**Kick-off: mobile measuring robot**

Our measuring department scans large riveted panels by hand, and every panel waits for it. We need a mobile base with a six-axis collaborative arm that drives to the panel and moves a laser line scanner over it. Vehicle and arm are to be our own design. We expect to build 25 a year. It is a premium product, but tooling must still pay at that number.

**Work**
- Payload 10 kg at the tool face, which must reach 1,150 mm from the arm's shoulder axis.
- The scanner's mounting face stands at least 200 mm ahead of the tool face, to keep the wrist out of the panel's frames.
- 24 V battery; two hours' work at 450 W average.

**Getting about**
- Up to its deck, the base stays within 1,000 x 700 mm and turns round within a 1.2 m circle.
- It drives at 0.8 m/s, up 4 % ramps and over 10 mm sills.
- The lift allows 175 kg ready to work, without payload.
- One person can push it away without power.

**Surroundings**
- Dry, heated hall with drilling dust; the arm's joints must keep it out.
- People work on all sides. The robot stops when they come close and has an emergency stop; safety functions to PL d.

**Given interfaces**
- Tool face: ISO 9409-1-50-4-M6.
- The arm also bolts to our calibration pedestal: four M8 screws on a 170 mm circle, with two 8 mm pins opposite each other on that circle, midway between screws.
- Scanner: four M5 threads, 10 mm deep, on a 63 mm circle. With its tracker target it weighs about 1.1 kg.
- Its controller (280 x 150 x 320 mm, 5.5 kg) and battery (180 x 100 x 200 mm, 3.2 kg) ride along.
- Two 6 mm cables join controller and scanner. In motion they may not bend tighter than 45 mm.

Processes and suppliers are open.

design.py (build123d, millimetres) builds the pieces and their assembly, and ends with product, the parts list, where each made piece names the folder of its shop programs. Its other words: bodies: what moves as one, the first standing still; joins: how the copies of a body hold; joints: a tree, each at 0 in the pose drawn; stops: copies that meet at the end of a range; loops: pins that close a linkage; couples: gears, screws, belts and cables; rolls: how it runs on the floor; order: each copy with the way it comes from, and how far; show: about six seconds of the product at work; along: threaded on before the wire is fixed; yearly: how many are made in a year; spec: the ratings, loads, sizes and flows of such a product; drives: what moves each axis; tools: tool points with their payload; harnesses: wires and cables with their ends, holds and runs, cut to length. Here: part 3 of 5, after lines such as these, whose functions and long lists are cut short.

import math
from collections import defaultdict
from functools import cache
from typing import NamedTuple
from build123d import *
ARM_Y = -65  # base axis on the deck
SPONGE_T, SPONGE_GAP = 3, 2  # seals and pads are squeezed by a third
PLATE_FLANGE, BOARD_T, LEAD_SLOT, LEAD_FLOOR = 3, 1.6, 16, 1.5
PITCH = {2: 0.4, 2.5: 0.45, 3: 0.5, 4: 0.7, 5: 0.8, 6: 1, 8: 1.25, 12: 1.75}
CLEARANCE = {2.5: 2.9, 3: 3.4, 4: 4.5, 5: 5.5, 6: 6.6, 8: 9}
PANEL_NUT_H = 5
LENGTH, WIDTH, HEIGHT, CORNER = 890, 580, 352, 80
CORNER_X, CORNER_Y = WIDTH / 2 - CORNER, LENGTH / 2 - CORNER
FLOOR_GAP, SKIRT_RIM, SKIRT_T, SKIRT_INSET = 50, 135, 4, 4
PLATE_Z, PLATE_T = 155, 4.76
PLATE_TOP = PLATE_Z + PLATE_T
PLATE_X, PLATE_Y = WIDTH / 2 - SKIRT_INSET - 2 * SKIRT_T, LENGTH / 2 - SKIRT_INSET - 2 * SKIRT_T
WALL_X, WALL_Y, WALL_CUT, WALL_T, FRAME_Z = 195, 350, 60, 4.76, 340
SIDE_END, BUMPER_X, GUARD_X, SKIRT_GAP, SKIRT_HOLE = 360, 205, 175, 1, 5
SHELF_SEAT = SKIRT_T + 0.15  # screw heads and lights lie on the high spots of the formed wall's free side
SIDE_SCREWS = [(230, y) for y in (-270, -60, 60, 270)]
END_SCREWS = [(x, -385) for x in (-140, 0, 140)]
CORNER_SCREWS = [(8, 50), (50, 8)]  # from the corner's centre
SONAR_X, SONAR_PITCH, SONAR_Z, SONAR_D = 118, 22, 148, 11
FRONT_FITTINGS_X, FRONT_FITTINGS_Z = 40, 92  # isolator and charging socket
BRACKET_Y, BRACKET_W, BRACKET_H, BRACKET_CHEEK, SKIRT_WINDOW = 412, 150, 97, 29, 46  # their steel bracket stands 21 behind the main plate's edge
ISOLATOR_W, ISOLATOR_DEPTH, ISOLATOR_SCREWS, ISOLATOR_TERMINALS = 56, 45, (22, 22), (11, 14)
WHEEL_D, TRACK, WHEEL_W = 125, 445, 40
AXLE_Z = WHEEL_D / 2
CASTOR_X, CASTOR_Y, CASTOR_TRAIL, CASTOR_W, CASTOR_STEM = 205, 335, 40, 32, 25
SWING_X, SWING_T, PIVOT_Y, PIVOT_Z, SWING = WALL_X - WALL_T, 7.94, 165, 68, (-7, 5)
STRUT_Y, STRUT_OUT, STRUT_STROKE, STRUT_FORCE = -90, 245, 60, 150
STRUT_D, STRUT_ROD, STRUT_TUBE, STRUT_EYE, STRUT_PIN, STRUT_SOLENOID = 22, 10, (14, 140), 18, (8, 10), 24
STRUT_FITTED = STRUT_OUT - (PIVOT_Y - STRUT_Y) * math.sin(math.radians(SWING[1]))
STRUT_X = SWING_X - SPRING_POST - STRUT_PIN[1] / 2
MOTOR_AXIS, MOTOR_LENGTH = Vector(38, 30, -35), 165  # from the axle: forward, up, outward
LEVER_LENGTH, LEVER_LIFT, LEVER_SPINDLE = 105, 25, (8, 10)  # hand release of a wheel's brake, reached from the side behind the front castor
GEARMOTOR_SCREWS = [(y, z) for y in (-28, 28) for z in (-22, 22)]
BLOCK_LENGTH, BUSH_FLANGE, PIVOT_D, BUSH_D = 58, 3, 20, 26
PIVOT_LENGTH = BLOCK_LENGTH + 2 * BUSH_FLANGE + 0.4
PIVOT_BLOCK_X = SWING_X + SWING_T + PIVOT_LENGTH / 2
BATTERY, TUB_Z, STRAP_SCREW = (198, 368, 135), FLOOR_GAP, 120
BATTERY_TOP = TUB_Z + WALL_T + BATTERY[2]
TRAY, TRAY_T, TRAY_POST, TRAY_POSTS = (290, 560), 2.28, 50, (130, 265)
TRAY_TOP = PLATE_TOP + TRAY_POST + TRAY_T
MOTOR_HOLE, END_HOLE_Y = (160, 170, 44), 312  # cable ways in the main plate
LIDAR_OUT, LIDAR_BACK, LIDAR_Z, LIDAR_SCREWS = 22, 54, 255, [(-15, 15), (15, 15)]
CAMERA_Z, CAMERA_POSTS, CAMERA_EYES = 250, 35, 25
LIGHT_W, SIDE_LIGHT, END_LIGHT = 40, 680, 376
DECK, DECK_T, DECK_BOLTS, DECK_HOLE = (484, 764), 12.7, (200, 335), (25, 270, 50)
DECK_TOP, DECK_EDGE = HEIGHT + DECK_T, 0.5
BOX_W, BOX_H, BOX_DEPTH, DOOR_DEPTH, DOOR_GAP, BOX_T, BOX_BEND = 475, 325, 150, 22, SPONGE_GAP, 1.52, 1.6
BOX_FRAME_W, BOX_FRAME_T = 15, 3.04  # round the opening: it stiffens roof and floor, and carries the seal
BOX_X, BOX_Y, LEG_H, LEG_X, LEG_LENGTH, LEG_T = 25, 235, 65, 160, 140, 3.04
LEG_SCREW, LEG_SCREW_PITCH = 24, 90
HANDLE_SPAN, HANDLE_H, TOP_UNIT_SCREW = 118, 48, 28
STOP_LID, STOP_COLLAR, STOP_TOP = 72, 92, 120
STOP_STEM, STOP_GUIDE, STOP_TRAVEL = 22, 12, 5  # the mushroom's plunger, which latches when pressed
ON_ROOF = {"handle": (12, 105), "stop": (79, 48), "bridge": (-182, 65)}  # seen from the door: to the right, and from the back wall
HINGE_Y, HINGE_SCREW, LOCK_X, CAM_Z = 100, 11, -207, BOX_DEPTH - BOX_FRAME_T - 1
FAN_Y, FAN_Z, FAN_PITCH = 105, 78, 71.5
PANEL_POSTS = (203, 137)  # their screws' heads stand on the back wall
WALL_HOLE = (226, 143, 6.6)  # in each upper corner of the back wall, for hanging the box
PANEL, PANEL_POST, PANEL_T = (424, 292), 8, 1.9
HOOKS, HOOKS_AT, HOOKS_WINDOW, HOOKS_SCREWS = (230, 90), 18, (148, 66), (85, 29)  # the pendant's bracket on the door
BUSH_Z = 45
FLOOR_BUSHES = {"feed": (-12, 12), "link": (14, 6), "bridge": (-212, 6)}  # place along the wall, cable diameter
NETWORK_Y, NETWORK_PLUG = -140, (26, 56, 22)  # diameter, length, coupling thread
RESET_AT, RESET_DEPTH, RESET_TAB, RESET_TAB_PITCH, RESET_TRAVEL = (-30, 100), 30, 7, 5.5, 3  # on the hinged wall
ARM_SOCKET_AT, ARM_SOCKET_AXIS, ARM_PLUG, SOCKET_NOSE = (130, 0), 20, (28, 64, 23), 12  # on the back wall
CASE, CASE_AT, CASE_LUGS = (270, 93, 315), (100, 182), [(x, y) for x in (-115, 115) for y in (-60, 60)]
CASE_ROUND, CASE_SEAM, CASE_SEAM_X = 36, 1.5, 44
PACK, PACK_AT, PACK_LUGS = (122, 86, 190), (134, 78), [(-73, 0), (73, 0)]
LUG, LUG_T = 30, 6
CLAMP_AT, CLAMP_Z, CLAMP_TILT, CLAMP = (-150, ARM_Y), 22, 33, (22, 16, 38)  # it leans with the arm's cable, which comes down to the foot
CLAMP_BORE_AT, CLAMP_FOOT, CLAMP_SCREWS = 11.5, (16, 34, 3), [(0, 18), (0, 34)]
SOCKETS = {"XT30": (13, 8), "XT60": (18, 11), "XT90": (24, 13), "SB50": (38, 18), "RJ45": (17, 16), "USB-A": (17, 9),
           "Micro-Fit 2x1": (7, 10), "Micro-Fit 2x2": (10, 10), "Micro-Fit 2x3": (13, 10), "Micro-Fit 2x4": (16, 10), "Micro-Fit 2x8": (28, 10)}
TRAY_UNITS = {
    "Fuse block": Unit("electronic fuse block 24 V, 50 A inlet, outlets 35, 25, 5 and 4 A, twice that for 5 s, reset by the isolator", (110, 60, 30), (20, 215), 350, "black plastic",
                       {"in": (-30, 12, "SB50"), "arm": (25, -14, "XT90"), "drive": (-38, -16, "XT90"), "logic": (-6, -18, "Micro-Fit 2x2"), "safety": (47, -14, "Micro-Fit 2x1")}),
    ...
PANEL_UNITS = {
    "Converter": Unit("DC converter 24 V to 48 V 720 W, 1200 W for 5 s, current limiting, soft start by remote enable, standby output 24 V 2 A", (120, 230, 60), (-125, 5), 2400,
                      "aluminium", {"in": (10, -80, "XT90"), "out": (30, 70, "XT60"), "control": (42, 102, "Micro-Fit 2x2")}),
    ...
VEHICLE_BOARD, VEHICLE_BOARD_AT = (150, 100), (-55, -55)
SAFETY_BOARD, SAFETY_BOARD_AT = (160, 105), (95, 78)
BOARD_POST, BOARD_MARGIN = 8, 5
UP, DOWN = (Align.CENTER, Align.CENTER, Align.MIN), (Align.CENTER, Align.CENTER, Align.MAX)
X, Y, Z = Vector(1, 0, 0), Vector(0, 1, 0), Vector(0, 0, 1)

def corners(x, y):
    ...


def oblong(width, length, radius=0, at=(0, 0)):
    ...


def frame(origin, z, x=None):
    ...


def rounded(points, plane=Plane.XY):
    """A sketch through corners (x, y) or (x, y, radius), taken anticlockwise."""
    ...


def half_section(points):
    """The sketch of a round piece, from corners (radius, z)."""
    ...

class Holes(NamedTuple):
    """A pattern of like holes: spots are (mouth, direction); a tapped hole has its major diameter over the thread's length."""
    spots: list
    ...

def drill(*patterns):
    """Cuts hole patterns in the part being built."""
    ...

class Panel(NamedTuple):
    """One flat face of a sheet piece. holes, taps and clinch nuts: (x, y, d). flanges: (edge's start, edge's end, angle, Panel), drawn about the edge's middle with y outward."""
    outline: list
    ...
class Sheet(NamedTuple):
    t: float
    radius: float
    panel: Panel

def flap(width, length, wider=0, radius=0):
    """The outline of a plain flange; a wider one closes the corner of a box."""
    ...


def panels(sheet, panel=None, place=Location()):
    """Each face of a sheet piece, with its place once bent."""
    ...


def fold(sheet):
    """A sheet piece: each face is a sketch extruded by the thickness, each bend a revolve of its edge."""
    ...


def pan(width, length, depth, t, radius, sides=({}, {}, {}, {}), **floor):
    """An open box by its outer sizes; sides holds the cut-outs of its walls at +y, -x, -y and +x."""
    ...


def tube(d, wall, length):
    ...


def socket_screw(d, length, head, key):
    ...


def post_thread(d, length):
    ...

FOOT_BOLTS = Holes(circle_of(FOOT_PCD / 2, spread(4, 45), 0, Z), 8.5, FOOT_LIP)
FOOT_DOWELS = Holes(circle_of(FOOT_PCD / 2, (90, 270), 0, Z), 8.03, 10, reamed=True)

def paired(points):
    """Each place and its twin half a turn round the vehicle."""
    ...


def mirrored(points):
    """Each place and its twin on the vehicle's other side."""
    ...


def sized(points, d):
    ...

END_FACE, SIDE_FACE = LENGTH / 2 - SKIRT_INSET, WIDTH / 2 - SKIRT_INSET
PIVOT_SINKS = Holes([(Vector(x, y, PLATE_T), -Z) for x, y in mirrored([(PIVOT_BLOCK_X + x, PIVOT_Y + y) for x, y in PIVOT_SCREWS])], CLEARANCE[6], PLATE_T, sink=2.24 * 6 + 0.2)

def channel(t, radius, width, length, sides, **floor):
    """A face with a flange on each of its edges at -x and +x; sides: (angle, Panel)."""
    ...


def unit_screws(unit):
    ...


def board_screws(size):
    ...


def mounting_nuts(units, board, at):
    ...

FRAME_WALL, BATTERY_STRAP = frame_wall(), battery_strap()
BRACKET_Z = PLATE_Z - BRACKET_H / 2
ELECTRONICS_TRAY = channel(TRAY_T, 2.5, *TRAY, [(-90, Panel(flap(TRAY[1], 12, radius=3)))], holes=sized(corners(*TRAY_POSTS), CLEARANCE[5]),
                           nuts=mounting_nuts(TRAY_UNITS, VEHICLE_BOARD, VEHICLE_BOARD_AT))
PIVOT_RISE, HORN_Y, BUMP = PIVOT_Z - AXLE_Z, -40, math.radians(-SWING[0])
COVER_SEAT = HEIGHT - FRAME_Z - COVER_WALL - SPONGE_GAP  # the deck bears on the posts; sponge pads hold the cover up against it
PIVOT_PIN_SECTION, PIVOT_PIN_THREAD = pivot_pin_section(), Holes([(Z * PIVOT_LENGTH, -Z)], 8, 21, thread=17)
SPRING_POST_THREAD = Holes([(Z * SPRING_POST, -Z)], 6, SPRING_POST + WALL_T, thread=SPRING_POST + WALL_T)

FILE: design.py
def make_cover_pad():
    return tube(36, 6, SPONGE_T)


def make_battery_pad():
    with BuildPart() as pad:
        Box(BATTERY[0] - 18, 50, 2 * SPONGE_T, align=DOWN)
    return pad.part


# The gas strut stands on its lower eye: y along it, z along the pins
def strut_eye(at, toward):
    with BuildSketch() as eye:
        with Locations((0, at)):
            Circle(STRUT_EYE / 2)
            Rectangle(14, STRUT_TUBE[0] + 1, align=(Align.CENTER, toward))
            Circle(STRUT_PIN[0] / 2 + 0.05, mode=Mode.SUBTRACT)
    return eye.sketch


def make_strut_tube():
    r, rod, (start, end) = STRUT_D / 2, STRUT_ROD / 2 + 0.05, STRUT_TUBE
    with BuildPart() as barrel:
        revolve(rounded([(0, start), (r, start, 2), (r, end, 2), (rod, end), (rod, end - 15), (r - 1.5, end - 15), (r - 1.5, start + 8), (0, start + 8)]), Axis.Y)
        extrude(strut_eye(0, Align.MIN), STRUT_PIN[1] / 2 - 0.1, both=True)
    return barrel.part


STRUT_LEAD = Vector(STRUT_SOLENOID + 10, STRUT_FITTED - 22, 0)


def make_strut_rod():
    """Piston, rod, and the release head with its solenoid."""
    r, bore, piston, head = STRUT_ROD / 2, STRUT_D / 2 - 1.55, STRUT_TUBE[1] - 15 - STRUT_OUT + STRUT_FITTED, STRUT_FITTED - STRUT_TUBE[0]
    with BuildPart() as rod:
        revolve(rounded([(0, piston - 12), (bore, piston - 12), (bore, piston), (r, piston), (r, head - 26), (10, head - 26), (10, head), (0, head)]), Axis.Y)
        extrude(strut_eye(STRUT_FITTED, Align.MAX), STRUT_PIN[1] / 2 - 0.1, both=True)
        extrude(rounded([(0, head - 20), (STRUT_SOLENOID, head - 20), (STRUT_SOLENOID, head - 2), (0, head - 2)]), 6, both=True)
        with Locations(frame((STRUT_SOLENOID, head, 0), -Y)):
            Cylinder(10, 36, align=UP)
    return rod.part


def make_shoulder_screw():
    d, length = STRUT_PIN
    return socket_screw(6, 11, [(3, 0), (d / 2, 0), (d / 2, length), (6.5, length), (6.5, length + 5), (6, length + 5.5)], 4)


# Drive parts stand in the axle's frame: z outward, y up.
GEARMOTOR_THREADS = Holes([(Vector(x, y, 0), -Z) for x, y in GEARMOTOR_SCREWS], 6, 14)
HUB_START = TRACK / 2 - WHEEL_W / 2 - SWING_X
HUB_END = HUB_START + 34
AXLE_THREAD = Holes([(Z * (HUB_END - 0.5), -Z)], 8, 19)
MOTOR_LEADS = {name: Vector(MOTOR_HOLE[1] + step, 66, MOTOR_HOLE[0] - SWING_X) for name, step in (("motor", -10), ("encoder", 10))}


def make_right_gearmotor():
    with BuildPart() as motor:
        extrude(rounded([(-38, -34, 8), (38, -34, 8), (38, 64, 4), (-38, 64, 16)]), -70)
        Cylinder(20, 4, align=UP)
        with Locations(frame(MOTOR_AXIS, X)):
            Cylinder(31.5, 115, align=UP)
            Cylinder(29, MOTOR_LENGTH, align=UP)  # brake and encoder
        with Locations(*[frame(lead, -Y) for lead in MOTOR_LEADS.values()]):
            Cylinder(8, 12, align=UP)
        drill(GEARMOTOR_THREADS, Holes([(Z * 4, -Z)], 25.2, 60), Holes([(MOTOR_AXIS + X * MOTOR_LENGTH, -X)], LEVER_SPINDLE[0] + 0.1, LEVER_SPINDLE[1] + 0.1))
    return motor.part


def make_left_gearmotor():
    with BuildPart() as motor:
        mirror(make_right_gearmotor(), Plane.YZ)
    return motor.part


def make_brake_lever():
    """Stands on the brake's end face, x outward"""
    d, depth = LEVER_SPINDLE
    with BuildPart() as lever:
        revolve(half_section([(0, -depth), (d / 2, -depth), (d / 2, 0.1), (9, 0.1), (9, 7), (0, 7)]), Axis.Z)
        extrude(rounded(oblong(LEVER_LENGTH, 12, 5, (LEVER_LENGTH / 2, 0)), Plane.XY.offset(3)), 4)
    return lever.part


def key_sketch(width):
    with BuildSketch(Plane((0, 6.5, HUB_START + 17), Z, Y)) as key:  # 6 x 6 x 25 to DIN 6885
        SlotOverall(19 + width, width)
    return key.sketch


def make_gearmotor_shaft():
    with BuildPart() as shaft:
        revolve(half_section([(0, -55), (12.5, -55), (12.5, HUB_START), (9.99, HUB_START), (9.99, HUB_END - 1.5), (9, HUB_END - 0.5), (0, HUB_END - 0.5)]), Axis.Z)
        extrude(key_sketch(6), 6, mode=Mode.SUBTRACT)
        drill(AXLE_THREAD)
    return shaft.part


def make_wheel_key():
    with BuildPart() as key:
        extrude(key_sketch(6), 6)
    return key.part


def make_drive_hub():
    outer = HUB_START + WHEEL_W
    with BuildPart() as hub:
        revolve(half_section([(10, HUB_START), (50, HUB_START), (50, outer), (44, outer), (41, HUB_START + 12), (22, HUB_START + 12), (19, HUB_END), (10, HUB_END)]), Axis.Z)
        with Locations((0, 0, HUB_START)):
            Box(6.03, 12.8, WHEEL_W, align=(Align.CENTER, Align.MIN, Align.MIN), mode=Mode.SUBTRACT)
    return hub.part


def tyre(start, width, crown):
    with BuildPart() as tread:
        revolve(half_section([(50, start), (WHEEL_D / 2, start, crown), (WHEEL_D / 2, start + width, crown), (50, start + width)]), Axis.Z)
    return tread.part


def make_drive_tyre():
    return tyre(HUB_START, WHEEL_W, 5)


def make_castor_tyre():
    return tyre(-CASTOR_W / 2, CASTOR_W, 9)


def make_castor_hub():
    w = CASTOR_W / 2
    with BuildPart() as hub:
        revolve(half_section([(6.05, -w - 1.8), (14, -w - 1.8), (18, -8), (42, -8), (45, -w), (50, -w), (50, w), (45, w), (42, 8), (18, 8), (14, w + 1.8), (6.05, w + 1.8)]), Axis.Z)
    return hub.part


def make_castor_stem():
    with BuildPart() as stem:
        revolve(half_section([(0, -17), (12, -17), (12, -14.2), (8, -14.2), (8, -6), (25, -6), (24, 0), (6, 0), (6, CASTOR_STEM - 1), (5, CASTOR_STEM), (0, CASTOR_STEM)]), Axis.Z)
    return stem.part


def make_castor_fork():
    axle, inner = AXLE_Z - PLATE_Z, CASTOR_W / 2 + 2
    with BuildPart() as fork:
        revolve(half_section([(8.05, -14), (33, -14), (27, -6.2), (8.05, -6.2)]), Axis.Z)
        for x in (inner, -inner - 3):
            extrude(rounded([(-25, -14), (-CASTOR_TRAIL - 15, axle - 13, 10), (-CASTOR_TRAIL + 10, axle - 13, 10), (25, -14)], Plane.YZ.offset(x)), 3, dir=X)
        with Locations(frame((0, -CASTOR_TRAIL, axle), X)):
            Cylinder(6, 2 * inner + 12)
    return fork.part


def make_battery():
    with BuildPart() as battery:
        Box(*BATTERY, align=UP)
        fillet(battery.edges(), 5)
        with Locations(*[(x, BATTERY[1] / 2, BATTERY[2] - 13) for x in (-FRONT_FITTINGS_X, FRONT_FITTINGS_X)]):  # main and charging sockets
            Box(38, 3, 16)
    return battery.part


LIDAR_THREADS = Holes([(Vector(x, LIDAR_BACK, LIDAR_Z + z), -Y) for x, z in LIDAR_SCREWS], 5, 9)


def make_laser_scanner():
    """Hangs head down, its window in the slot; its back is on +y."""
    with BuildPart() as scanner:
        extrude(rounded([(-46, -46, 45), (46, -46, 45), (46, LIDAR_BACK, 5), (-46, LIDAR_BACK, 5)], Plane.XY.offset(205)), 88)
        revolve(half_section([(0, 168), (38.5, 168), (38.5, 172), (37, 172), (44, 205), (0, 205)]), Axis.Z)
        drill(LIDAR_THREADS)
    return scanner.part


CAMERA_THREADS = Holes([(Vector(x, 0, 0), Z) for x in (-CAMERA_POSTS, CAMERA_POSTS)], 4, 10)


def make_depth_camera():
    with BuildPart() as camera:
        extrude(rounded(oblong(156, 28, 12)), 26)
        drill(CAMERA_THREADS, Holes([(Vector(x, 0, 26), -Z) for x in (-CAMERA_EYES, CAMERA_EYES)], 14, 1.5))
    return camera.part


def light_strip(length):
    """Lies on a skirt's shelf, under the scanners' plane; its outer edge is on the x axis."""
    with BuildPart() as strip:
        extrude(rounded([(0, 0), (LIGHT_W, 0), (LIGHT_W, 16, 2), (LIGHT_W - 12, 16, 10), (0, 3, 2)], Plane.YZ), length / 2, both=True)
    return strip.part


def make_side_light():
    return light_strip(SIDE_LIGHT)


def make_end_light():
    return light_strip(END_LIGHT)


def make_sonar():
    with BuildPart() as sonar:
        Box(SONAR_PITCH + 14, 12.5, 8, align=DOWN)
        with GridLocations(SONAR_PITCH, 0, 2, 1):
            Cylinder(SONAR_D / 2, SKIRT_T + 0.5, align=UP)
    return sonar.part


ISOLATOR_THREADS = Holes([(Vector(x, y, -LEG_T), -Z) for x, y in corners(*ISOLATOR_SCREWS)], 4, 10)


def make_isolator():  # its body lies behind the bracket
    with BuildPart() as switch:
        extrude(rounded(oblong(ISOLATOR_W, ISOLATOR_W, 4), Plane.XY.offset(-LEG_T)), -ISOLATOR_DEPTH)
        Cylinder(11, 2 * LEG_T)
        with Locations((0, 0, LEG_T)):  # slot for the key
            Box(4, 14, 12, mode=Mode.SUBTRACT)
        with Locations(*[(x, y, -LEG_T - ISOLATOR_DEPTH) for x, y in corners(*ISOLATOR_TERMINALS)]):
            Box(12, 12, 2)
        drill(ISOLATOR_THREADS)
    return switch.part


def make_charging_socket():
    with BuildPart() as socket:
        revolve(half_section([(0, -30), (11, -30), (11, 0), (15, 0), (14, 3), (8, 3), (8, -10), (0, -10)]), Axis.Z)
    return socket.part


def make_socket_cap():
    with BuildPart() as cap:
        revolve(half_section([(0, -4), (7.5, -4), (8.2, -3), (8.2, 3), (14, 3), (14, 5), (0, 5)]), Axis.Z)
        extrude(rounded(oblong(18, 3, 1), Plane.XY.offset(5)), 12)
    return cap.part


def make_panel_nut(d):
    with BuildPart() as nut:
        with BuildSketch():
            RegularPolygon({20: 12, 22: 13.5}[d], 6, major_radius=False)
            Circle(d / 2, mode=Mode.SUBTRACT)
        extrude(amount=PANEL_NUT_H)
    return nut.part


def make_unit(unit):
    width, length, height = unit.size
    with BuildPart() as case:
        extrude(rounded(oblong(width, length, 4)), height)
        extrude(rounded(oblong(width - 8, length + 26, 3)), 2)
        for x, y, kind in unit.sockets.values():
            with Locations((x, y, height)):
                Box(*SOCKETS[kind], 3, align=UP)
                Box(SOCKETS[kind][0] - 2, SOCKETS[kind][1] - 2, 3, align=UP, mode=Mode.SUBTRACT)
        drill(Holes([(Vector(x, y, 2), -Z) for x, y in unit_screws(unit)], CLEARANCE[4], 2))
    return case.part


def plain_board(size):
    with BuildPart() as board:
        extrude(rounded(oblong(*size, 3)), BOARD_T)
        drill(Holes([(Vector(x, y, 0), Z) for x, y in board_screws(size)], 3.2, BOARD_T))
    return board.part


def make_vehicle_board():
    return plain_board(VEHICLE_BOARD)


def make_safety_board():
    return plain_board(SAFETY_BOARD)


# ================================================================ deck and control box
LEG_Y = BOX_Y + BOX_DEPTH / 2
LEG_FEET = [(BOX_X + x, LEG_Y + y) for x, y in corners(LEG_X - LEG_SCREW, LEG_SCREW_PITCH / 2)]
DECK_PLATE = Sheet(DECK_T, 0, Panel(
    oblong(*DECK, 15), holes=[DECK_HOLE],
    taps=[(at.X, at.Y + ARM_Y, 8) for at, _ in FOOT_BOLTS.spots] + sized(LEG_FEET, 6) + [(CLAMP_AT[0] + x, CLAMP_AT[1] + y, 4) for x, y in CLAMP_SCREWS]
    + [(at[0] + x, at[1] + y, 6) for at, lugs in ((CASE_AT, CASE_LUGS), (PACK_AT, PACK_LUGS)) for x, y in lugs]))

DECK_HOLES = [Holes([(Vector(x, y, DECK_T), -Z) for x, y in corners(*DECK_BOLTS)], CLEARANCE[8], DECK_T),
              Holes([(at + Vector(0, ARM_Y, DECK_T), -Z) for at, _ in FOOT_DOWELS.spots], 7.98, DECK_T, reamed=True)]


def make_deck():
    with BuildPart() as deck:
        add(fold(DECK_PLATE))
        chamfer([edge for face in deck.faces().filter_by(Axis.Z) for edge in face.outer_wire().edges()], DECK_EDGE)
        drill(*DECK_HOLES)
    return deck.part


def box_shell():
    """Seen from the door: x to the right, y up, z out of the back wall."""
    start = BOX_T + BOX_BEND
    handle, stop, bridge = [(x, z - start) for x, z in ON_ROOF.values()]
    roof = [(handle[0] + x, handle[1], CLEARANCE[6]) for x in (-HANDLE_SPAN / 2, HANDLE_SPAN / 2)] + [(*stop, 18)]
    roof += [(at + x, z, CLEARANCE[4]) for at, z in (stop, bridge) for x in (-TOP_UNIT_SCREW, TOP_UNIT_SCREW)]
    floor = [(x, BOX_DEPTH / 2 - start + z, CLEARANCE[5]) for x, z in corners(LEG_X + LEG_SCREW, LEG_SCREW_PITCH / 2)] + [(-x, BUSH_Z - start, d + 6) for x, d in FLOOR_BUSHES.values()]
    vents = [oblong(6, 30, 2, (18 + 12 * row, 30 + 36 * column)) for row in range(12) for column in range(3)]
    fan = [oblong(6, 28, 2, (-FAN_Y + 10 * row - 25, FAN_Z - start + z)) for row in range(6) for z in (-16, 16)]
    hinged = dict(windows=fan, nuts=[(y + step, BOX_DEPTH + DOOR_GAP / 2 - HINGE_SCREW - start, 3) for y in (-HINGE_Y, HINGE_Y) for step in (-12, 12)],
                  holes=[(y - FAN_Y, FAN_Z - start + z, CLEARANCE[4]) for y, z in corners(FAN_PITCH / 2, FAN_PITCH / 2)]
                  + [(-NETWORK_Y, BUSH_Z - start, 22.3), (-RESET_AT[0], RESET_AT[1] - start, 22.3)])
    back = sized(corners(*PANEL_POSTS), CLEARANCE[4]) + [(*ARM_SOCKET_AT, 20.3)] + mirrored([WALL_HOLE])
    return pan(BOX_W, BOX_H, BOX_DEPTH - BOX_FRAME_T, BOX_T, BOX_BEND, (dict(holes=roof), dict(windows=vents), dict(holes=floor), hinged), holes=back)


BOX_SHELL = box_shell()
BOX_FRAME = Sheet(BOX_FRAME_T, 0, Panel(oblong(BOX_W, BOX_H, 1.5), windows=[oblong(BOX_W - 2 * BOX_FRAME_W, BOX_H - 2 * BOX_FRAME_W, 8)]))
DOOR_FACE = BOX_DEPTH + DOOR_GAP + DOOR_DEPTH
DOOR_NUTS = [(y + step, DOOR_DEPTH + DOOR_GAP / 2 - HINGE_SCREW - BOX_T - BOX_BEND, 3) for y in (-HINGE_Y, HINGE_Y) for step in (-12, 12)]
BOX_DOOR = pan(BOX_W, BOX_H, DOOR_DEPTH, BOX_T, BOX_BEND, ({}, {}, {}, dict(nuts=DOOR_NUTS)), holes=[(LOCK_X, 0, 22.3)],
               nuts=[(x, y - HOOKS_AT, 4) for x, y in corners(*HOOKS_SCREWS)])
BOX_PANEL = Sheet(PANEL_T, 0, Panel(oblong(*PANEL, 5), holes=sized(corners(*PANEL_POSTS), CLEARANCE[4]) + [(*ARM_SOCKET_AT, 32)],
                                    nuts=mounting_nuts(PANEL_UNITS, SAFETY_BOARD, SAFETY_BOARD_AT)))
LEG_ROW = (-LEG_SCREW_PITCH / 2, LEG_SCREW_PITCH / 2)
BOX_LEG = channel(LEG_T, 4, LEG_H - 2 * (LEG_T + 4), LEG_LENGTH, [(90, Panel(flap(LEG_LENGTH, 29, radius=6), holes=[(y, LEG_SCREW - LEG_T - 4, CLEARANCE[6]) for y in LEG_ROW])),
                                                                 (-90, Panel(flap(LEG_LENGTH, 32, radius=6), nuts=[(y, LEG_SCREW - 4, 5) for y in LEG_ROW]))])


def pendant_bracket():
    """A frame round the rating plate's place, with two hooks above and two ledges below."""
    x, y, hook, ledge, tab = HOOKS[0] / 2, HOOKS[1] / 2, 20, 55, 8
    top = [(x, y + tab), (x - hook, y + tab), (x - hook, y, 3), (hook - x, y, 3), (hook - x, y + tab), (-x, y + tab)]
    bottom = [(-x, -y - tab), (ledge - x, -y - tab), (ledge - x, -y, 3), (x - ledge, -y, 3), (x - ledge, -y - tab), (x, -y - tab)]
    arm = Panel(flap(hook, 18), flanges=[((hook / 2, 18), (-hook / 2, 18), -90, Panel(flap(hook, 14, radius=5)))])
    shelf = Panel(flap(ledge, 18, radius=4))
    return Sheet(PANEL_T, 2.5, Panel(top + bottom, holes=sized(corners(*HOOKS_SCREWS), CLEARANCE[4]), windows=[oblong(*HOOKS_WINDOW, 3)],
                                     flanges=[(*top[:2], 90, arm), (*top[-2:], 90, arm), (*bottom[:2], 90, shelf), (*bottom[-2:], 90, shelf)]))


PENDANT_BRACKET = pendant_bracket()


def make_pendant_bracket():
    return fold(PENDANT_BRACKET)


def make_box_shell():
    return fold(BOX_SHELL)


def make_box_frame():
    return fold(BOX_FRAME)


def make_box_door():
    return fold(BOX_DOOR)


def make_box_panel():
    return fold(BOX_PANEL)


def make_box_leg():
    return fold(BOX_LEG)


# Fittings of the box stand on the outside of their wall, z outward.
def make_arm_socket():
    """Angled; its nose points along x"""
    with BuildPart() as socket:
        extrude(rounded(oblong(28, 28, 4)), ARM_SOCKET_AXIS + 14)
        fillet(socket.faces().sort_by(Axis.Z)[-1].edges(), 3)
        Cylinder(10, 8, align=DOWN)
        with Locations(frame((14, 0, ARM_SOCKET_AXIS), X)):
            Cylinder(ARM_PLUG[2] / 2, SOCKET_NOSE, align=UP)
    return socket.part


def make_network_coupler():
    r = NETWORK_PLUG[2] / 2
    with BuildPart() as coupler:
        revolve(half_section([(0, -24), (r, -24), (r, 0), (14.5, 0), (14.5, 4), (r, 4), (r, 4 + SOCKET_NOSE), (0, 4 + SOCKET_NOSE)]), Axis.Z)
    return coupler.part


def make_round_plug(d, length, coupling):
    """Coupling ring, shell and cable gland; the ring screws onto the socket's nose."""
    r, end = d / 2, SOCKET_NOSE + length
    with BuildPart() as plug:
        revolve(half_section([(coupling / 2, 0), (r + 1, 0, 1), (r + 1, 20, 1), (r - 1.5, 20), (r - 1.5, end - 22), (r - 3, end - 20), (r - 3, end - 8), (6, end), (0, end),
                              (0, SOCKET_NOSE + 1), (coupling / 2, SOCKET_NOSE + 1)]), Axis.Z)
        with Locations((0, 0, 3)), PolarLocations(r + 1.5, 12):
            Cylinder(1.2, 14, align=UP, mode=Mode.SUBTRACT)
    return plug.part


def make_reset_body():
    with BuildPart() as body:
        revolve(half_section([(0, -RESET_DEPTH), (10, -RESET_DEPTH), (10, -16), (11, -16), (11, 0), (12.5, 0), (12.5, 1.4), (11.7, 2.2), (8.6, 2.2), (8.6, -3.4), (0, -3.4)]), Axis.Z)
        with Locations((0, 0, -RESET_DEPTH)), GridLocations(RESET_TAB_PITCH, 0, 3, 1):
            Box(0.5, 2.8, RESET_TAB, align=DOWN)
        with Locations(frame((0, 0, 2 - RESET_DEPTH - RESET_TAB), X)):
            Cylinder(0.6, 3 * RESET_TAB_PITCH, mode=Mode.SUBTRACT)
    return body.part


def make_reset_button():
    with BuildPart() as button:
        revolve(half_section([(0, -0.3), (8.5, -0.3), (8.5, 2.5, 0.25), (0, 2.5)]), Axis.Z)
    return button.part


def make_reset_nut():
    with BuildPart() as nut:
        with BuildSketch(Plane.XY.offset(-2)):
            RegularPolygon(12.5, 6, major_radius=False)
            Circle(11.04, mode=Mode.SUBTRACT)
        extrude(amount=-3)
    return nut.part


def make_door_seal():
    with BuildPart() as seal:
        extrude(rounded(oblong(BOX_W, BOX_H, 1.5)), SPONGE_T)
        extrude(rounded(oblong(BOX_W - 12, BOX_H - 12, 1.5)), SPONGE_T, mode=Mode.SUBTRACT)
    return seal.part


def hinge_leaf(side):
    """On the box's side wall, x outward, about the joint line; the fixed leaf has the pin and the outer knuckles."""
    with BuildPart() as leaf:
        with Locations((1, 0, side * 11)):
            Box(2, 40, 14)
        for y, length in ((0, 15.6),) if side > 0 else ((-14, 12), (14, 12)):
            with Locations((1, y, side * 2.5)):
                Box(2, length, 5)
            with Locations(frame((3.8, y, 0), Y)):
                Cylinder(3.5, length)
        with Locations(frame((3.8, 0, 0), Y)):
            Cylinder(1.55 if side > 0 else 1.5, 20, mode=Mode.SUBTRACT if side > 0 else Mode.ADD)
        drill(Holes([(Vector(2, y, side * HINGE_SCREW), -X) for y in (-12, 12)], CLEARANCE[3], 2))
    return leaf.part


def make_fixed_leaf():
    return hinge_leaf(-1)


def make_door_leaf():
    return hinge_leaf(1)


def make_lock_body():
    with BuildPart() as body:
        revolve(half_section([(6.05, CAM_Z + 1.2 - DOOR_FACE), (11, CAM_Z + 1.2 - DOOR_FACE), (11, 0), (14.5, 0), (13, 4), (8.2, 4), (8.2, 0), (6.05, 0)]), Axis.Z)
    return body.part


LOCK_END = CAM_Z - 1 - DOOR_FACE
LOCK_THREAD = Holes([(Z * LOCK_END, Z)], 4, 10)


def make_lock_spindle():
    with BuildPart() as spindle:
        revolve(half_section([(0, LOCK_END + 2), (6, LOCK_END + 2), (6, 0.1), (8, 0.1), (8, 4), (0, 4)]), Axis.Z)
        extrude(rounded(oblong(8, 8), Plane.XY.offset(LOCK_END + 0.1)), 2)
        with Locations((0, 0, 4)):
            Box(2, 12, 4, mode=Mode.SUBTRACT)
        drill(LOCK_THREAD)
    return spindle.part


def make_lock_cam():
    with BuildPart() as cam:
        extrude(rounded(oblong(34, 14, 5, (-9, 0)), Plane.XY.offset(LOCK_END)), 0.6)
        extrude(cam.faces().sort_by(Axis.Z)[-1], 1.4, taper=72)  # the ramp draws the door onto its seal
        with Locations((0, 0, LOCK_END)):
            Cylinder(6.8, 2, align=UP)
            Box(8.06, 8.06, 2, align=UP, mode=Mode.SUBTRACT)
    return cam.part


def foot_threads(d, reach):
    return Holes([(Vector(x, 0, 0), Z) for x in (-reach, reach)], d, 2.2 * d)


def make_handle():
    w = HANDLE_SPAN / 2
    with BuildPart() as handle:
        extrude(rounded([(w + 7, 0), (w + 6, HANDLE_H, 16), (-w - 6, HANDLE_H, 16), (-w - 7, 0), (-w + 7, 0), (-w + 7, HANDLE_H - 12, 7), (w - 7, HANDLE_H - 12, 7), (w - 7, 0)], Plane.XZ), 10, both=True)
        drill(foot_threads(6, w))
    return handle.part


def make_stop_base():
    with BuildPart() as base:
        extrude(rounded(oblong(86, 86, 10)), 32)
        with Locations(frame((-15, -43, 32), -Y)):  # blanking plug of the side entry
            Cylinder(17, 6, align=UP)
        drill(foot_threads(4, TOP_UNIT_SCREW))
    return base.part


def make_stop_lid():
    with BuildPart() as lid:
        extrude(rounded(oblong(86, 86, 10), Plane.XY.offset(32)), STOP_LID - 32)
        fillet(lid.faces().sort_by(Axis.Z)[-1].edges(), 9)
        with Locations((0, 0, STOP_LID)):
            Cylinder(15, STOP_COLLAR - STOP_LID, align=UP)
        drill(Holes([(Z * STOP_COLLAR, -Z)], STOP_STEM + 0.2, STOP_GUIDE + STOP_TRAVEL + 0.5))
    return lid.part


def make_stop_button():
    r, foot, under = STOP_STEM / 2, STOP_COLLAR - STOP_GUIDE, STOP_COLLAR + STOP_TRAVEL
    with BuildPart() as button:
        revolve(half_section([(0, foot), (r, foot), (r, under), (14.5, under), (16, 104), (20, 107), (20, STOP_TOP, 5), (0, STOP_TOP)]), Axis.Z)
    return button.part


def make_wireless_bridge():
    with BuildPart() as bridge:
        extrude(rounded(oblong(88, 100, 6)), 46)
        fillet(bridge.faces().sort_by(Axis.Z)[-1].edges(), 3)
        with Locations((-44, 0, 20)):
            Box(2, 17, 16, mode=Mode.SUBTRACT)
        with Locations(frame((-44, -28, 20), -X)):  # screw of the case
            Cylinder(3, 1.5, align=UP)
            Cylinder(1.3, 1.5, align=UP, mode=Mode.SUBTRACT)
        drill(foot_threads(4, TOP_UNIT_SCREW))
    return bridge.part


FAN_HOLES = Holes([(Vector(x, y, 0), Z) for x, y in corners(FAN_PITCH / 2, FAN_PITCH / 2)], 4.3, 25)


def make_fan():
    with BuildPart() as fan:
        extrude(rounded(oblong(80, 80, 4)), 25)
        Cylinder(38, 25, align=UP, mode=Mode.SUBTRACT)
        Cylinder(16, 23, align=UP)
        with Locations((0, 0, 0), (0, 0, 23)), PolarLocations(0, 2, 45, 180):
            Box(78, 4, 2, align=UP)
        for r in (23, 31):  # finger guard
            revolve(half_section(oblong(1.5, 2, 0, (r, 24))), Axis.Z)
        with Locations((0, 0, 13)), PolarLocations(25, 7):
            Box(22, 18, 1.2, rotation=(40, 0, 0))
        drill(FAN_HOLES)
    return fan.part


def add_lugs(lugs):
    with Locations(*lugs):
        Box(LUG, LUG, LUG_T, align=UP)
    drill(Holes([(Vector(x, y, LUG_T), -Z) for x, y in lugs], CLEARANCE[6], LUG_T))


def make_scanner_controller():
    width, depth, height = CASE
    with BuildPart() as case:
        extrude(rounded([(-width / 2, 0), (width / 2, 0), (width / 2, height, 50), (-width / 2, height, 50)], Plane.XZ), depth / 2, both=True)
        fillet(case.faces().sort_by(Axis.Y)[0].edges().filter_by(lambda e: e.center().Z > 1), CASE_ROUND)
        front, back = -depth / 2, CASE_ROUND - depth / 2 + CASE_SEAM
        for x in (-CASE_SEAM_X, CASE_SEAM_X):  # seams of the shell: up its front, over the shoulder and along the top
            groove = [(front - 1, 0), (front + CASE_SEAM, 0), (front + CASE_SEAM, height - CASE_SEAM, CASE_ROUND - CASE_SEAM), (back, height - CASE_SEAM), (back, height + 1), (front - 1, height + 1)]
            extrude(rounded(groove, Plane.YZ.offset(x)), CASE_SEAM, both=True, mode=Mode.SUBTRACT)
        with Locations((0, back, height)):
            Box(width, 2, 2 * CASE_SEAM, mode=Mode.SUBTRACT)
        extrude(rounded(oblong(width + 4, depth + 2, 6)), 62)  # plinth with the connector panel
        with Locations(frame((102, front - 1, 38), -Y, X)):  # power button, and its lamps
            Cylinder(10, 3, align=UP)
            with Locations((4, 17)), GridLocations(14, 0, 3, 1):
                Cylinder(2.5, 3, mode=Mode.SUBTRACT)
        add_lugs(CASE_LUGS)
    return case.part


def make_scanner_battery():
    width, depth, height = PACK
    with BuildPart() as pack:
        extrude(rounded(oblong(width, depth, 8)), height - 22)
        extrude(rounded(oblong(width + 4, depth + 4, 10), Plane.XY.offset(height - 22)), 22)
        chamfer(pack.faces().sort_by(Axis.Z)[-1].edges(), 4)
        extrude(rounded(oblong(width - 36, height - 70, 6, (0, height / 2 - 10)), Plane.XZ.offset(depth / 2)), -2, mode=Mode.SUBTRACT)
        add_lugs(PACK_LUGS)
    return pack.part


CLAMP_JAWS = Pos(0, 0, CLAMP_Z) * Rot(0, CLAMP_TILT, 0)
CLAMP_BORE = CLAMP_JAWS * frame(Z * CLAMP_BORE_AT, X)


def make_cable_clamp():
    (length, depth, height), (width, reach, t) = CLAMP, CLAMP_FOOT
    back = depth / 2
    with BuildPart() as clamp:
        extrude(rounded(oblong(length, height, 3), Plane(CLAMP_JAWS * Plane.XZ.location)), back, both=True)
        with BuildSketch(Plane(CLAMP_JAWS * Plane.XZ.location)):  # seam between its halves
            Rectangle(length + 2, height + 2)
            RectangleRounded(length - 2, height - 2, 2, mode=Mode.SUBTRACT)
        extrude(amount=0.3, both=True, mode=Mode.SUBTRACT)
        with Locations(CLAMP_JAWS * frame((0, -back, 0), -Y)):  # the jaw's screw
            Cylinder(4, 5, mode=Mode.SUBTRACT)
            Cylinder(1.5, 9, mode=Mode.SUBTRACT)
        with Locations(CLAMP_BORE):
            Cylinder(4, length, mode=Mode.SUBTRACT)
        extrude(rounded([(back, 0, 5), (back + reach, 0), (back + reach, t), (back + t, t, 2), (back + t, CLAMP_Z + 6), (back, CLAMP_Z + 6)], Plane.YZ), width / 2, both=True)
        drill(Holes([(Vector(x, y, t), -Z) for x, y in CLAMP_SCREWS], CLEARANCE[4], t))
    return clamp.part


# ================================================================ parts list
PIECES, PLACES, BODIES = {}, defaultdict(list), defaultdict(list, base=[])
TIES = {}
JOINS, JOINTS, COUPLES, DRIVES, STOPS, LOOPS, WHEELS, HARNESSES = ([] for _ in range(8))
ALU, STEEL, SHEET_STEEL, SPONGE = "aluminium 6061-T6", "mild steel S235", "steel DC01", "foam"
SILVER, BLACK_ALU, JOINT_GREY, CAP_BLUE = "aluminium", "#1c1c1f paint", "#7d7a78 paint", "#9cc3d5 plastic"
COVER_GREY, BOX_GREY, CHASSIS_BLACK = "#46474d plastic", "#747371 paint", "black paint"


def made(name, material, finish, **more):
    PIECES[name] = {"folder": name.lower().replace(" ", "_"), "material": material, "finish": finish, **more}
    return name


def bought(name, what, finish, grams, material="steel", **more):
    PIECES[name] = {"bought": what, "finish": finish, "material": material, "grams": grams, **more}
    return name


def thread(d, start, end, male=False, pitch=None):
    return {"male": male, "d": d, "pitch": pitch or PITCH[d], "from": triple(start), "to": triple(end)}


def tapped(*patterns):
    return [thread(holes.d, at, at + way * holes.depth) for holes in patterns for at, way in holes.spots]


# Screws and posts without a lock nut go in with medium thread-locker, which the joins leave out
def screw(kind, d, length):
    name = f"{kind} screw M{d}x{length}"
    PIECES[name] = {"bought": f"{dict(Cap='ISO4762', Button='ISO7380', Sunk='ISO10642')[kind]} M{d}x{length}"}
    return name


def nut(kind, d):
    PIECES[f"{kind} nut M{d}"] = {"bought": f"{dict(Lock='ISO10511', Clinch='CLINCH')[kind]} M{d}"}
    return f"{kind} nut M{d}"


def post(d, length, stud):
    threads = [thread(d, Z * 0, Z * -stud, male=True), thread(d, Z * length, Z * (length - post_thread(d, length)))]
    return bought(f"Post M{d}x{length}x{stud}", f"male-female hexagon standoff M{d} x {length} + {stud}, steel", "zinc steel", round(0.02 * d * d * length, 1), threads=threads)


def dowel(d, length):
    PIECES[f"Dowel {d}x{length}"] = {"bought": f"ISO2338 {d}x{length}"}
    return f"Dowel {d}x{length}"


def panel_nut(d):
    return bought(f"Panel nut M{d}", f"panel nut M{d} x 1.5", "zinc steel", 9, threads=[thread(d, Z * 0, Z * PANEL_NUT_H, pitch=1.5)])


def panel_thread(d, length):
    return [thread(d, Z * 0, Z * -length, True, 1.5)]


def cable_bush(d):
    return bought(f"Cable bush {d}", f"strain relief grommet for cable {d} mm", "black rubber", 2, "rubber EPDM")


def triple(vector):
    return [round(value, 4) for value in vector]


def point(place, *at):
    return triple((place * Pos(*at)).position)


def direction(place, way):
    return [round(value, 7) for value in (place * Pos(way)).position - place.position]


class Stage:
    """A run of assembly steps, given in one frame; its copies belong to one body unless a step names another."""

    def __init__(self, place=Location(), body="base", steps=None):
        self.place, self.body, self.steps = place, body, [] if steps is None else steps

    def at(self, place, body=None):
        return Stage(place, body or self.body, self.steps)

    def copy(self, piece, place=Location(), body=None):
        PLACES[piece].append(self.place * place)
        name = f"{piece}-{len(PLACES[piece])}"
        BODIES[body or self.body].append(name)
        return name

    def step(self, names, way, travel, then=None):
        """then: a second move, for what comes in round a corner."""
        path = {"path": [direction(self.place, way * travel), triple(then)]} if then else {"from": direction(self.place, way), "travel": travel}
        self.steps.append({"put": names, **path})
        return names

    def put(self, piece, place=Location(), way=Z, travel=120, body=None, **joins):
        name, = self.step([self.copy(piece, place, body)], way, travel)
        JOINS.extend([name, other, kind] for kind, other in joins.items())
        return name

    def screws(self, piece, spots, lift=0, travel=None, body=None, then=None):
        """Screws into holes (mouth, direction), their heads lift above the mouth; those that point one way go in together."""
        batches = defaultdict(list)
        for at, way in spots:
            batches[tuple(triple(-way))].append(self.copy(piece, frame(at - way * lift, -way), body))
        for way, names in batches.items():
            self.step(names, Vector(way), travel or int(piece.rpartition("x")[2]) + 3, then)
        return [name for names in batches.values() for name in names]

    def lock_nuts(self, d, spots, z):
        """Nuts run down from above."""
        names = [self.copy(nut("Lock", d), Pos(x, y, z)) for x, y in spots]
        self.steps.append({"put": names, "path": [direction(self.place, Z * 25)]})

    def clinch(self, name, sheet, inside):
        """Presses a coated sheet's nuts in: from inside its bends, or from its back."""
        way = Z if inside else -Z
        for face, panel in panels(sheet):
            nuts = [self.copy(nut("Clinch", d), face * frame((x, y, sheet.t * inside), way)) for x, y, d in panel.nuts]
            if nuts:
                self.at(self.place * face).step(nuts, way, 30)
                JOINS.extend([copy, name, "press"] for copy in nuts)

    def clinched(self, piece, sheet, place, inside=False, travel=120):
        bench = Stage(self.place * place, self.body)
        name = bench.put(piece)
        bench.clinch(name, sheet, inside)
        self.take(f"{name.lower()} with nuts", bench, travel=travel)

    def take(self, name, other, way=Z, travel=120):
        self.steps.append({"group": name, "steps": other.steps})
        self.step([f"@{name}"], way, travel)

    def stretch(self, piece, place, onto, body=None):
        name = self.copy(piece, place, body)
        self.steps.append({"put": [name], "in_place": "opened"})
        JOINS.append([name, onto, "press"])
        return name


def down(points, z):
    return [(Vector(x, y, z), -Z) for x, y, *_ in points]


def hinge(name, on, moves, place, **more):
    JOINTS.append({"name": name, "type": "hinge", "on": on, "moves": moves, "at": triple(place.position), "axis": direction(place, Z), **more})


def slide(moves, on, place, way, **more):
    JOINTS.append({"name": moves, "type": "slide", "on": on, "moves": moves, "at": triple(place.position), "axis": direction(place, way), **more})


def mount_units(stage, units, z):
    fitted = {}
    for name, unit in units.items():
        place = Pos(*unit.at, z)
        fitted[name] = (stage.put(bought(name, unit.what, unit.finish, unit.grams, "aluminium"), place, travel=200), stage.place * place, unit)
        stage.at(stage.place * place).screws(screw("Button", 4, 8), down(unit_screws(unit), 2))
    return fitted


def tie_mount(name, on, place, way=Z, travel=15):
    """Its x axis lies along the cable."""
    TIES[name] = line.at(place).put(bought("Tie mount", "self-adhesive cable tie mount 19 x 19", "black plastic", 1, "PA6"), way=way, travel=travel, glue=on), place


def mount_board(stage, name, size, at, z):
    spots = down([(at[0] + x, at[1] + y) for x, y in board_screws(size)], z)
    stage.screws(post(3, BOARD_POST, 6), spots)
    board = stage.put(made(name, "FR4", "green"), Pos(*at, z + BOARD_POST), travel=200)
    stage.screws(screw("Cap", 3, 6), spots, BOARD_POST + BOARD_T)
    return board


# ================================================================ the vehicle goes together
SIDES, HANDS = {"right": Location(), "left": Rot(0, 0, 180)}, {"right": 1, "left": -1}
LIDAR = Pos(CORNER_X, -CORNER_Y) * Rot(0, 0, 45) * Pos(0, -LIDAR_OUT)
LIGHTS = {"Side light": (SIDE_LIGHT, Pos(PLATE_X, 0, PLATE_TOP + SHELF_SEAT) * Rot(0, 0, 90)), "End light": (END_LIGHT, Pos((GUARD_X - BUMPER_X) / 2, -PLATE_Y, PLATE_TOP + SHELF_SEAT))}
ISOLATOR, INLET = (frame((x, BRACKET_Y, FRONT_FITTINGS_Z), Y, -X) for x in (FRONT_FITTINGS_X, -FRONT_FITTINGS_X))
WASHER = bought("Large washer", "large washer 8.4 x 24 x 2", "zinc steel", 6)
PIECES["Ring screw"] = {"bought": "ISO4026 M2x6"}
line = Stage()


def strut_post(hand, rise):
    return frame((hand * SWING_X, STRUT_Y, PIVOT_Z + rise), -hand * X)


def weld_chassis():
    plate = line.put(made("Main plate", STEEL, CHASSIS_BLACK), Pos(0, 0, PLATE_Z))
    line.put(made("Battery tub", STEEL, CHASSIS_BLACK), Pos(0, 0, TUB_Z), -Z, weld=plate)
    line.put(made("Power bracket", STEEL, CHASSIS_BLACK), frame((0, BRACKET_Y, BRACKET_Z), -Y, X), -Z, weld=plate)
    walls = []
    for side, hand in zip(SIDES.values(), HANDS.values()):
        walls.append(line.at(side).put(made("Frame wall", STEEL, CHASSIS_BLACK), frame((WALL_X, 0, (PLATE_TOP + FRAME_Z) / 2), -X, -Y), travel=200, weld=plate))
        line.put(made("Spring post", STEEL, CHASSIS_BLACK), strut_post(hand, STRUT_FITTED), -hand * X, weld=walls[-1])
        line.at(side * LIDAR).put(made("Scanner bracket", STEEL, CHASSIS_BLACK), frame((0, LIDAR_BACK, LIDAR_Z), Y, -X), -Y, weld=walls[-1])
    top = line.put(made("Top frame", STEEL, CHASSIS_BLACK), Pos(0, 0, FRAME_Z))
    JOINS.extend([top, wall, "weld"] for wall in walls)
    for x, y in corners(*DECK_BOLTS):
        line.put(made("Deck post", STEEL, CHASSIS_BLACK), Pos(x, y, FRAME_Z), weld=top)
    return plate


def fit_castor(name, x, y):
    what, fork, wheel = "swivel castor 125 x 32, stem M12 x 25, grey rubber, 100 kg", f"{name} fork", f"{name} wheel"
    stage, axle = line.at(Pos(x, y, PLATE_Z)), frame((0, -CASTOR_TRAIL, AXLE_Z - PLATE_Z), X)
    *_, tread = stage.step([stage.copy(bought("Castor stem", what, "zinc steel", 130, threads=[thread(12, Z * 0, Z * CASTOR_STEM, male=True)])),
                            stage.copy(bought("Castor fork", what, "blackened steel", 330), body=fork),
                            stage.copy(bought("Castor hub", what, "black plastic", 190, "PA6"), axle, wheel),
                            stage.copy(bought("Castor tyre", what, "#77766f rubber", 150, "rubber"), axle, wheel)], -Z, 60)
    stage.lock_nuts(12, [(0, 0)], PLATE_T)
    hinge(f"{name} swivel", "base", fork, stage.place)
    hinge(wheel, fork, wheel, stage.place * axle)
    WHEELS.append([wheel, tread])


def fit_drive(side, plate):
    """The two drives are mirror images. Each is built aside with its strut, and lifted in."""
    hand, (arm_body, wheel, barrel_body, rod_body) = HANDS[side], (f"{side} {name}" for name in ("swing arm", "wheel", "strut", "strut rod"))
    what = f"DC servo motor 24 V 200 W, 11 A, with {side}-hand bevel gear 16 to 1, 190 rpm, 9 N m, encoder with line driver, and brake with latching hand release and its switch"
    wheel_kind = "drive wheel 125 x 40, polyurethane on aluminium, bore 20 with keyway"
    gas = f"lockable gas spring {STRUT_ROD}/{STRUT_D}, stroke {STRUT_STROKE}, {STRUT_FORCE} N, locks rigidly to 2000 N, release solenoid 24 V 8 W"
    unit = Stage(frame((hand * SWING_X, 0, AXLE_Z), hand * X, hand * Y), arm_body)
    bench, strut = unit.at(Location()), unit.at(frame((hand * STRUT_X, STRUT_Y, PIVOT_Z), X, Y))
    pivot = Pos(hand * PIVOT_Y, PIVOT_RISE, SWING_T)
    arm = unit.put(made("Swing arm", STEEL, CHASSIS_BLACK), Location() if hand > 0 else Pos(0, 0, SWING_T) * Rot(0, 180, 0))
    unit.put(made("Pivot pin", STEEL, CHASSIS_BLACK), pivot, -Z, weld=arm)
    bench.put("Spring post", strut_post(hand, 0), -hand * X, weld=arm)
    release = bench.at(frame((hand * (SWING_X + MOTOR_AXIS.Z), MOTOR_AXIS.X + MOTOR_LENGTH, AXLE_Z + MOTOR_AXIS.Y), Y, hand * X), f"{side} brake lever")
    motor, shaft, lever = unit.step([unit.copy(bought(f"{side.title()} gearmotor", what, "black paint", 3000, "aluminium", threads=tapped(GEARMOTOR_THREADS))),
                                     unit.copy(bought(f"{side.title()} gearmotor shaft", what, "bright steel", 330, threads=tapped(AXLE_THREAD)), body=wheel),
                                     release.copy(bought(f"{side.title()} brake lever", what, "blackened steel", 54))], -Z, 80)
    unit.screws(screw("Button", 6, 20), GEARMOTOR_THREADS.spots, SWING_T)
    unit.put(bought("Wheel key", "parallel key 6 x 6 x 25", "bright steel", 7), way=Y, travel=12, body=wheel)
    _, tread = unit.step([unit.copy(bought("Drive hub", wheel_kind, BLACK_ALU, 450, "aluminium"), body=wheel),
                          unit.copy(bought("Drive tyre", wheel_kind, "#23505e plastic", 210, "TPU"), body=wheel)], Z, 60)
    unit.put(WASHER, Pos(0, 0, HUB_END), body=wheel)
    unit.screws(screw("Button", 8, 20), [(Z * HUB_END, -Z)], 2, body=wheel)
    bearing = Stage(Pos(hand * PIVOT_BLOCK_X, PIVOT_Y, PLATE_Z))
    block = bearing.put(made("Pivot block", STEEL, "blackened steel"))
    for way in (X, -X):
        bush = bought("Pivot bush", "flanged sintered bush 20 x 26 x 20, flange 32 x 3", "bronze", 34, "sintered bronze")
        bearing.put(bush, frame(way * BLOCK_LENGTH / 2 + Z * (PIVOT_Z - PLATE_Z), way), way, 30, press=block)
    unit.take(f"{side} pivot block", bearing, travel=80)
    unit.put(WASHER, pivot * Pos(0, 0, PIVOT_LENGTH))
    unit.at(unit.place * pivot).screws(screw("Button", 8, 16), PIVOT_PIN_THREAD.spots, 2)
    barrel, rod = strut.step([strut.copy(bought("Strut tube", gas, "black paint", 140), body=barrel_body),
                              strut.copy(bought("Strut rod", gas, "zinc steel", 260), body=rod_body)], -hand * Z, 40)
    pin = bought("Shoulder screw", "shoulder screw 8 x 10, M6, ISO 7379, 12.9", "blackened steel", 11, threads=[thread(6, Z * 0, Z * -11, male=True)])
    unit.at(strut_post(hand, 0)).screws(pin, SPRING_POST_THREAD.spots, travel=30)
    line.take(f"{side} drive", unit, -Z, 280)
    line.at(Pos(0, 0, PLATE_Z)).screws(screw("Sunk", 6, 16), [(at, way) for at, way in PIVOT_SINKS.spots if hand * at.X > 0], -0.1)
    line.at(strut_post(hand, STRUT_FITTED)).screws(pin, SPRING_POST_THREAD.spots, travel=30)
    hinge(f"{side} suspension", "base", arm_body, frame((hand * PIVOT_BLOCK_X, PIVOT_Y, PIVOT_Z), X), range=list(SWING), holds_by="load")
    hinge(barrel_body, arm_body, barrel_body, strut.place)
    slide(rod_body, barrel_body, strut.place * Pos(0, STRUT_TUBE[1]), Y, range=[STRUT_OUT - STRUT_STROKE - STRUT_FITTED, STRUT_OUT - STRUT_FITTED], holds_by=[barrel, rod])
    LOOPS.append({"between": [rod_body, "base"], "at": point(strut.place, 0, STRUT_FITTED, 0), "axis": [1, 0, 0]})
    STOPS.extend({"joint": f"{side} suspension", "at": at, "between": pair} for at, pair in zip(SWING, ([arm, plate], [rod, barrel])))
    hinge(wheel, arm_body, wheel, unit.place)
    hinge(release.body, arm_body, release.body, frame(release.place.position, -hand * Y), range=[0, LEVER_LIFT], holds_by=[motor, lever])
    DRIVES.append({"joint": wheel, "by": [motor, shaft], "rated": 9, "peak": 20, "speed": 1010, "brake": True})
    WHEELS.append([wheel, tread])
    return motor, unit.place, rod, strut.place


def fit_power_inlets():
    switch, inlet = line.at(ISOLATOR), line.at(INLET)
    inlet.put(bought("Charging socket", "charging socket 24 V 20 A", "black plastic", 60, "PA6", threads=panel_thread(22, 20)), travel=60)
    inlet.step([inlet.copy(panel_nut(22), Pos(0, 0, -LEG_T - PANEL_NUT_H))], -Z, 45, then=-Z * 150)
    inlet.put(bought("Socket cap", "rubber dust cap for the charging socket", "black rubber", 4, "rubber EPDM"), travel=50, press="Charging socket-1")
    what = "two-pole key-operated battery isolator 24 V 63 A, rear mounting, terminals for 16 mm2"
    switch.step([switch.copy(bought("Isolator", what, "black plastic", 190, "PA6", threads=tapped(ISOLATOR_THREADS)))], -Z, 20, then=-Z * 150)
    switch.screws(screw("Button", 4, 12), ISOLATOR_THREADS.spots, LEG_T, travel=50)


def fit_skirts():
    for side, name in zip(SIDES.values(), ("Rear skirt", "Front skirt")):
        half, end = line.at(side), Stage(side)
        skirt = end.put(made(name, "ABS", COVER_GREY), frame(-Y * END_FACE, -Y, X))
        for x in (-SONAR_X, SONAR_X):
            end.put(bought("Sonar", "ultrasonic ranging module 24 V 0.5 W, PNP echo output", "grey plastic", 12, "ABS"), frame((x, SKIRT_T - END_FACE, SONAR_Z), -Y, X), Y, 20, glue=skirt)
        half.take(name.lower(), end, -Y)
        half.screws(screw("Button", 4, 8), down(END_SCREWS, PLATE_TOP), SHELF_SEAT)
        half.put(made("Side skirt", "ABS", COVER_GREY), frame(X * SIDE_FACE, X, Y), X)
        half.screws(screw("Button", 4, 8), down(SIDE_SCREWS, PLATE_TOP), SHELF_SEAT)
    for side in SIDES.values():
        for piece, place in (("Corner bumper", Pos(CORNER_X, CORNER_Y, PLATE_TOP)), ("Scanner guard", Pos(CORNER_X, -CORNER_Y, PLATE_TOP) * Rot(0, 0, -90))):
            corner = line.at(side * place)
            corner.put(made(piece, "PA12", "black plastic"), way=(X + Y).normalized())
            corner.screws(screw("Button", 4, 8), down(CORNER_SCREWS, SKIRT_T))


def fit_sensors():
    for k, side in enumerate(SIDES.values(), 1):
        corner = line.at(side * LIDAR)
        corner.put(bought("Laser scanner", "safety laser scanner, 270 degrees, 24 V 6 W", "black plastic", 1200, "aluminium", threads=tapped(LIDAR_THREADS)), way=-Y)
        corner.screws(screw("Button", 5, 10), LIDAR_THREADS.spots, LEG_T, travel=150, then=Z * 200)
        for (piece, (length, place)), skirt in zip(LIGHTS.items(), (f"Side skirt-{k}", ("Rear skirt-1", "Front skirt-1")[k - 1])):
            strip = bought(piece, f"self-adhesive RGB LED strip 24 V in diffuser, {length} long, {length // 100} W", "#7f8cff plastic", length // 6, "PC")
            line.at(side * place).put(strip, way=-Y, glue=skirt)
    reach = 55
    camera = Stage(frame((0, WALL_Y + reach, CAMERA_Z), Y, X))
    camera.put(bought("Depth camera", "stereo depth camera, USB, 5 V 2 W", BLACK_ALU, 150, "aluminium", threads=tapped(CAMERA_THREADS)))
    camera.screws(post(4, reach, 8), CAMERA_THREADS.spots)
    line.take("camera", camera, Y)
    line.at(camera.place).screws(screw("Button", 4, 12), CAMERA_THREADS.spots, reach + WALL_T, travel=120)

def fit_electrics():
    for name, x, y in (("battery", FRONT_FITTINGS_X, 268), ("charging", -FRONT_FITTINGS_X, 268), ("end light-2", -174, 225)):
        tie_mount(name, main_plate, frame((x, y, PLATE_TOP), Z, Y), Vector(0, -0.28, 0.96), 250)
    for k, (x, y) in enumerate(paired([(-92, -368), (92, -368)]), 1):
        tie_mount(f"sonar-{k}", main_plate, frame((x, y, PLATE_Z), -Z, (3 * x, y, 0)))
    pack = "lithium battery pack 24 V 40 Ah with protection circuit, thermistor, 50 A main fuse, and a charging port with 20 A fuse and blocking diode"
    line.put(bought("Battery", pack, "#23262e plastic", 11000, "ABS"), Pos(0, 0, TUB_Z + WALL_T), travel=320)
    hold_down = Stage(Pos(0, 0, BATTERY_TOP + 2 * SPONGE_GAP))
    strap = hold_down.put(made("Battery strap", SHEET_STEEL, "zinc steel"))
    hold_down.put(bought("Battery pad", "self-adhesive EPDM foam tape 50 x 6", "black rubber", 8, SPONGE), way=-Z, glue=strap)
    line.take("battery strap", hold_down, travel=220)
    line.screws(screw("Button", 5, 8), down(paired([(STRAP_SCREW, 0)]), PLATE_TOP), BATTERY_STRAP.t)
    line.screws(post(5, TRAY_POST, 8), down(corners(*TRAY_POSTS), PLATE_TOP))
    line.clinched(made("Electronics tray", SHEET_STEEL, "zinc steel"), ELECTRONICS_TRAY, Pos(0, 0, TRAY_TOP - TRAY_T), travel=200)
    line.screws(screw("Button", 5, 10), down(corners(*TRAY_POSTS), TRAY_TOP))
    mount_board(line, "Vehicle board", VEHICLE_BOARD, VEHICLE_BOARD_AT, TRAY_TOP)
    return mount_units(line, TRAY_UNITS, TRAY_TOP)


main_plate = weld_chassis()
for corner_name, corner_at in zip(("front right", "front left", "rear left", "rear right"), corners(CASTOR_X, CASTOR_Y)):
    fit_castor(f"{corner_name} castor", *corner_at)
WHEEL_DRIVES = {side: fit_drive(side, main_plate) for side in SIDES}
fit_power_inlets()
fit_skirts()
fit_sensors()
UNITS = fit_electrics()
for number, post_at in enumerate(corners(*DECK_BOLTS), 1):
    line.put(bought("Cover pad", "self-adhesive EPDM foam washer 24 x 36 x 3", "black rubber", 0.3, SPONGE), Pos(*post_at, FRAME_Z + COVER_SEAT), glue=f"Deck post-{number}")
line.put(made("Top cover", "ABS", COVER_GREY), travel=200)
deck = line.put(made("Deck", ALU, SILVER), Pos(0, 0, HEIGHT))
line.screws(screw("Button", 8, 25), down(corners(*DECK_BOLTS), DECK_TOP))

# ================================================================ the control box goes together
BOX = frame((BOX_X, BOX_Y, DECK_TOP + LEG_H + BOX_H / 2), Y, -X)
ROOF = {name: BOX * frame((x, BOX_H / 2, z), Y, X if x < 0 else -X) for name, (x, z) in ON_ROOF.items()}
FAN = BOX * frame((BOX_W / 2 - BOX_T, FAN_Y, FAN_Z), -X, Z)
FITTINGS = {"Arm socket": BOX * frame((*ARM_SOCKET_AT, 0), -Z, X), "Network coupler": BOX * frame((BOX_W / 2, NETWORK_Y, BUSH_Z), X, Y),
            "Reset button": BOX * frame((BOX_W / 2, *RESET_AT), X, Y)}
PLUGS = {"Arm plug": FITTINGS["Arm socket"] * frame((14, 0, ARM_SOCKET_AXIS), X), "Network plug": FITTINGS["Network coupler"] * Pos(0, 0, 4)}
BUSHES = {}
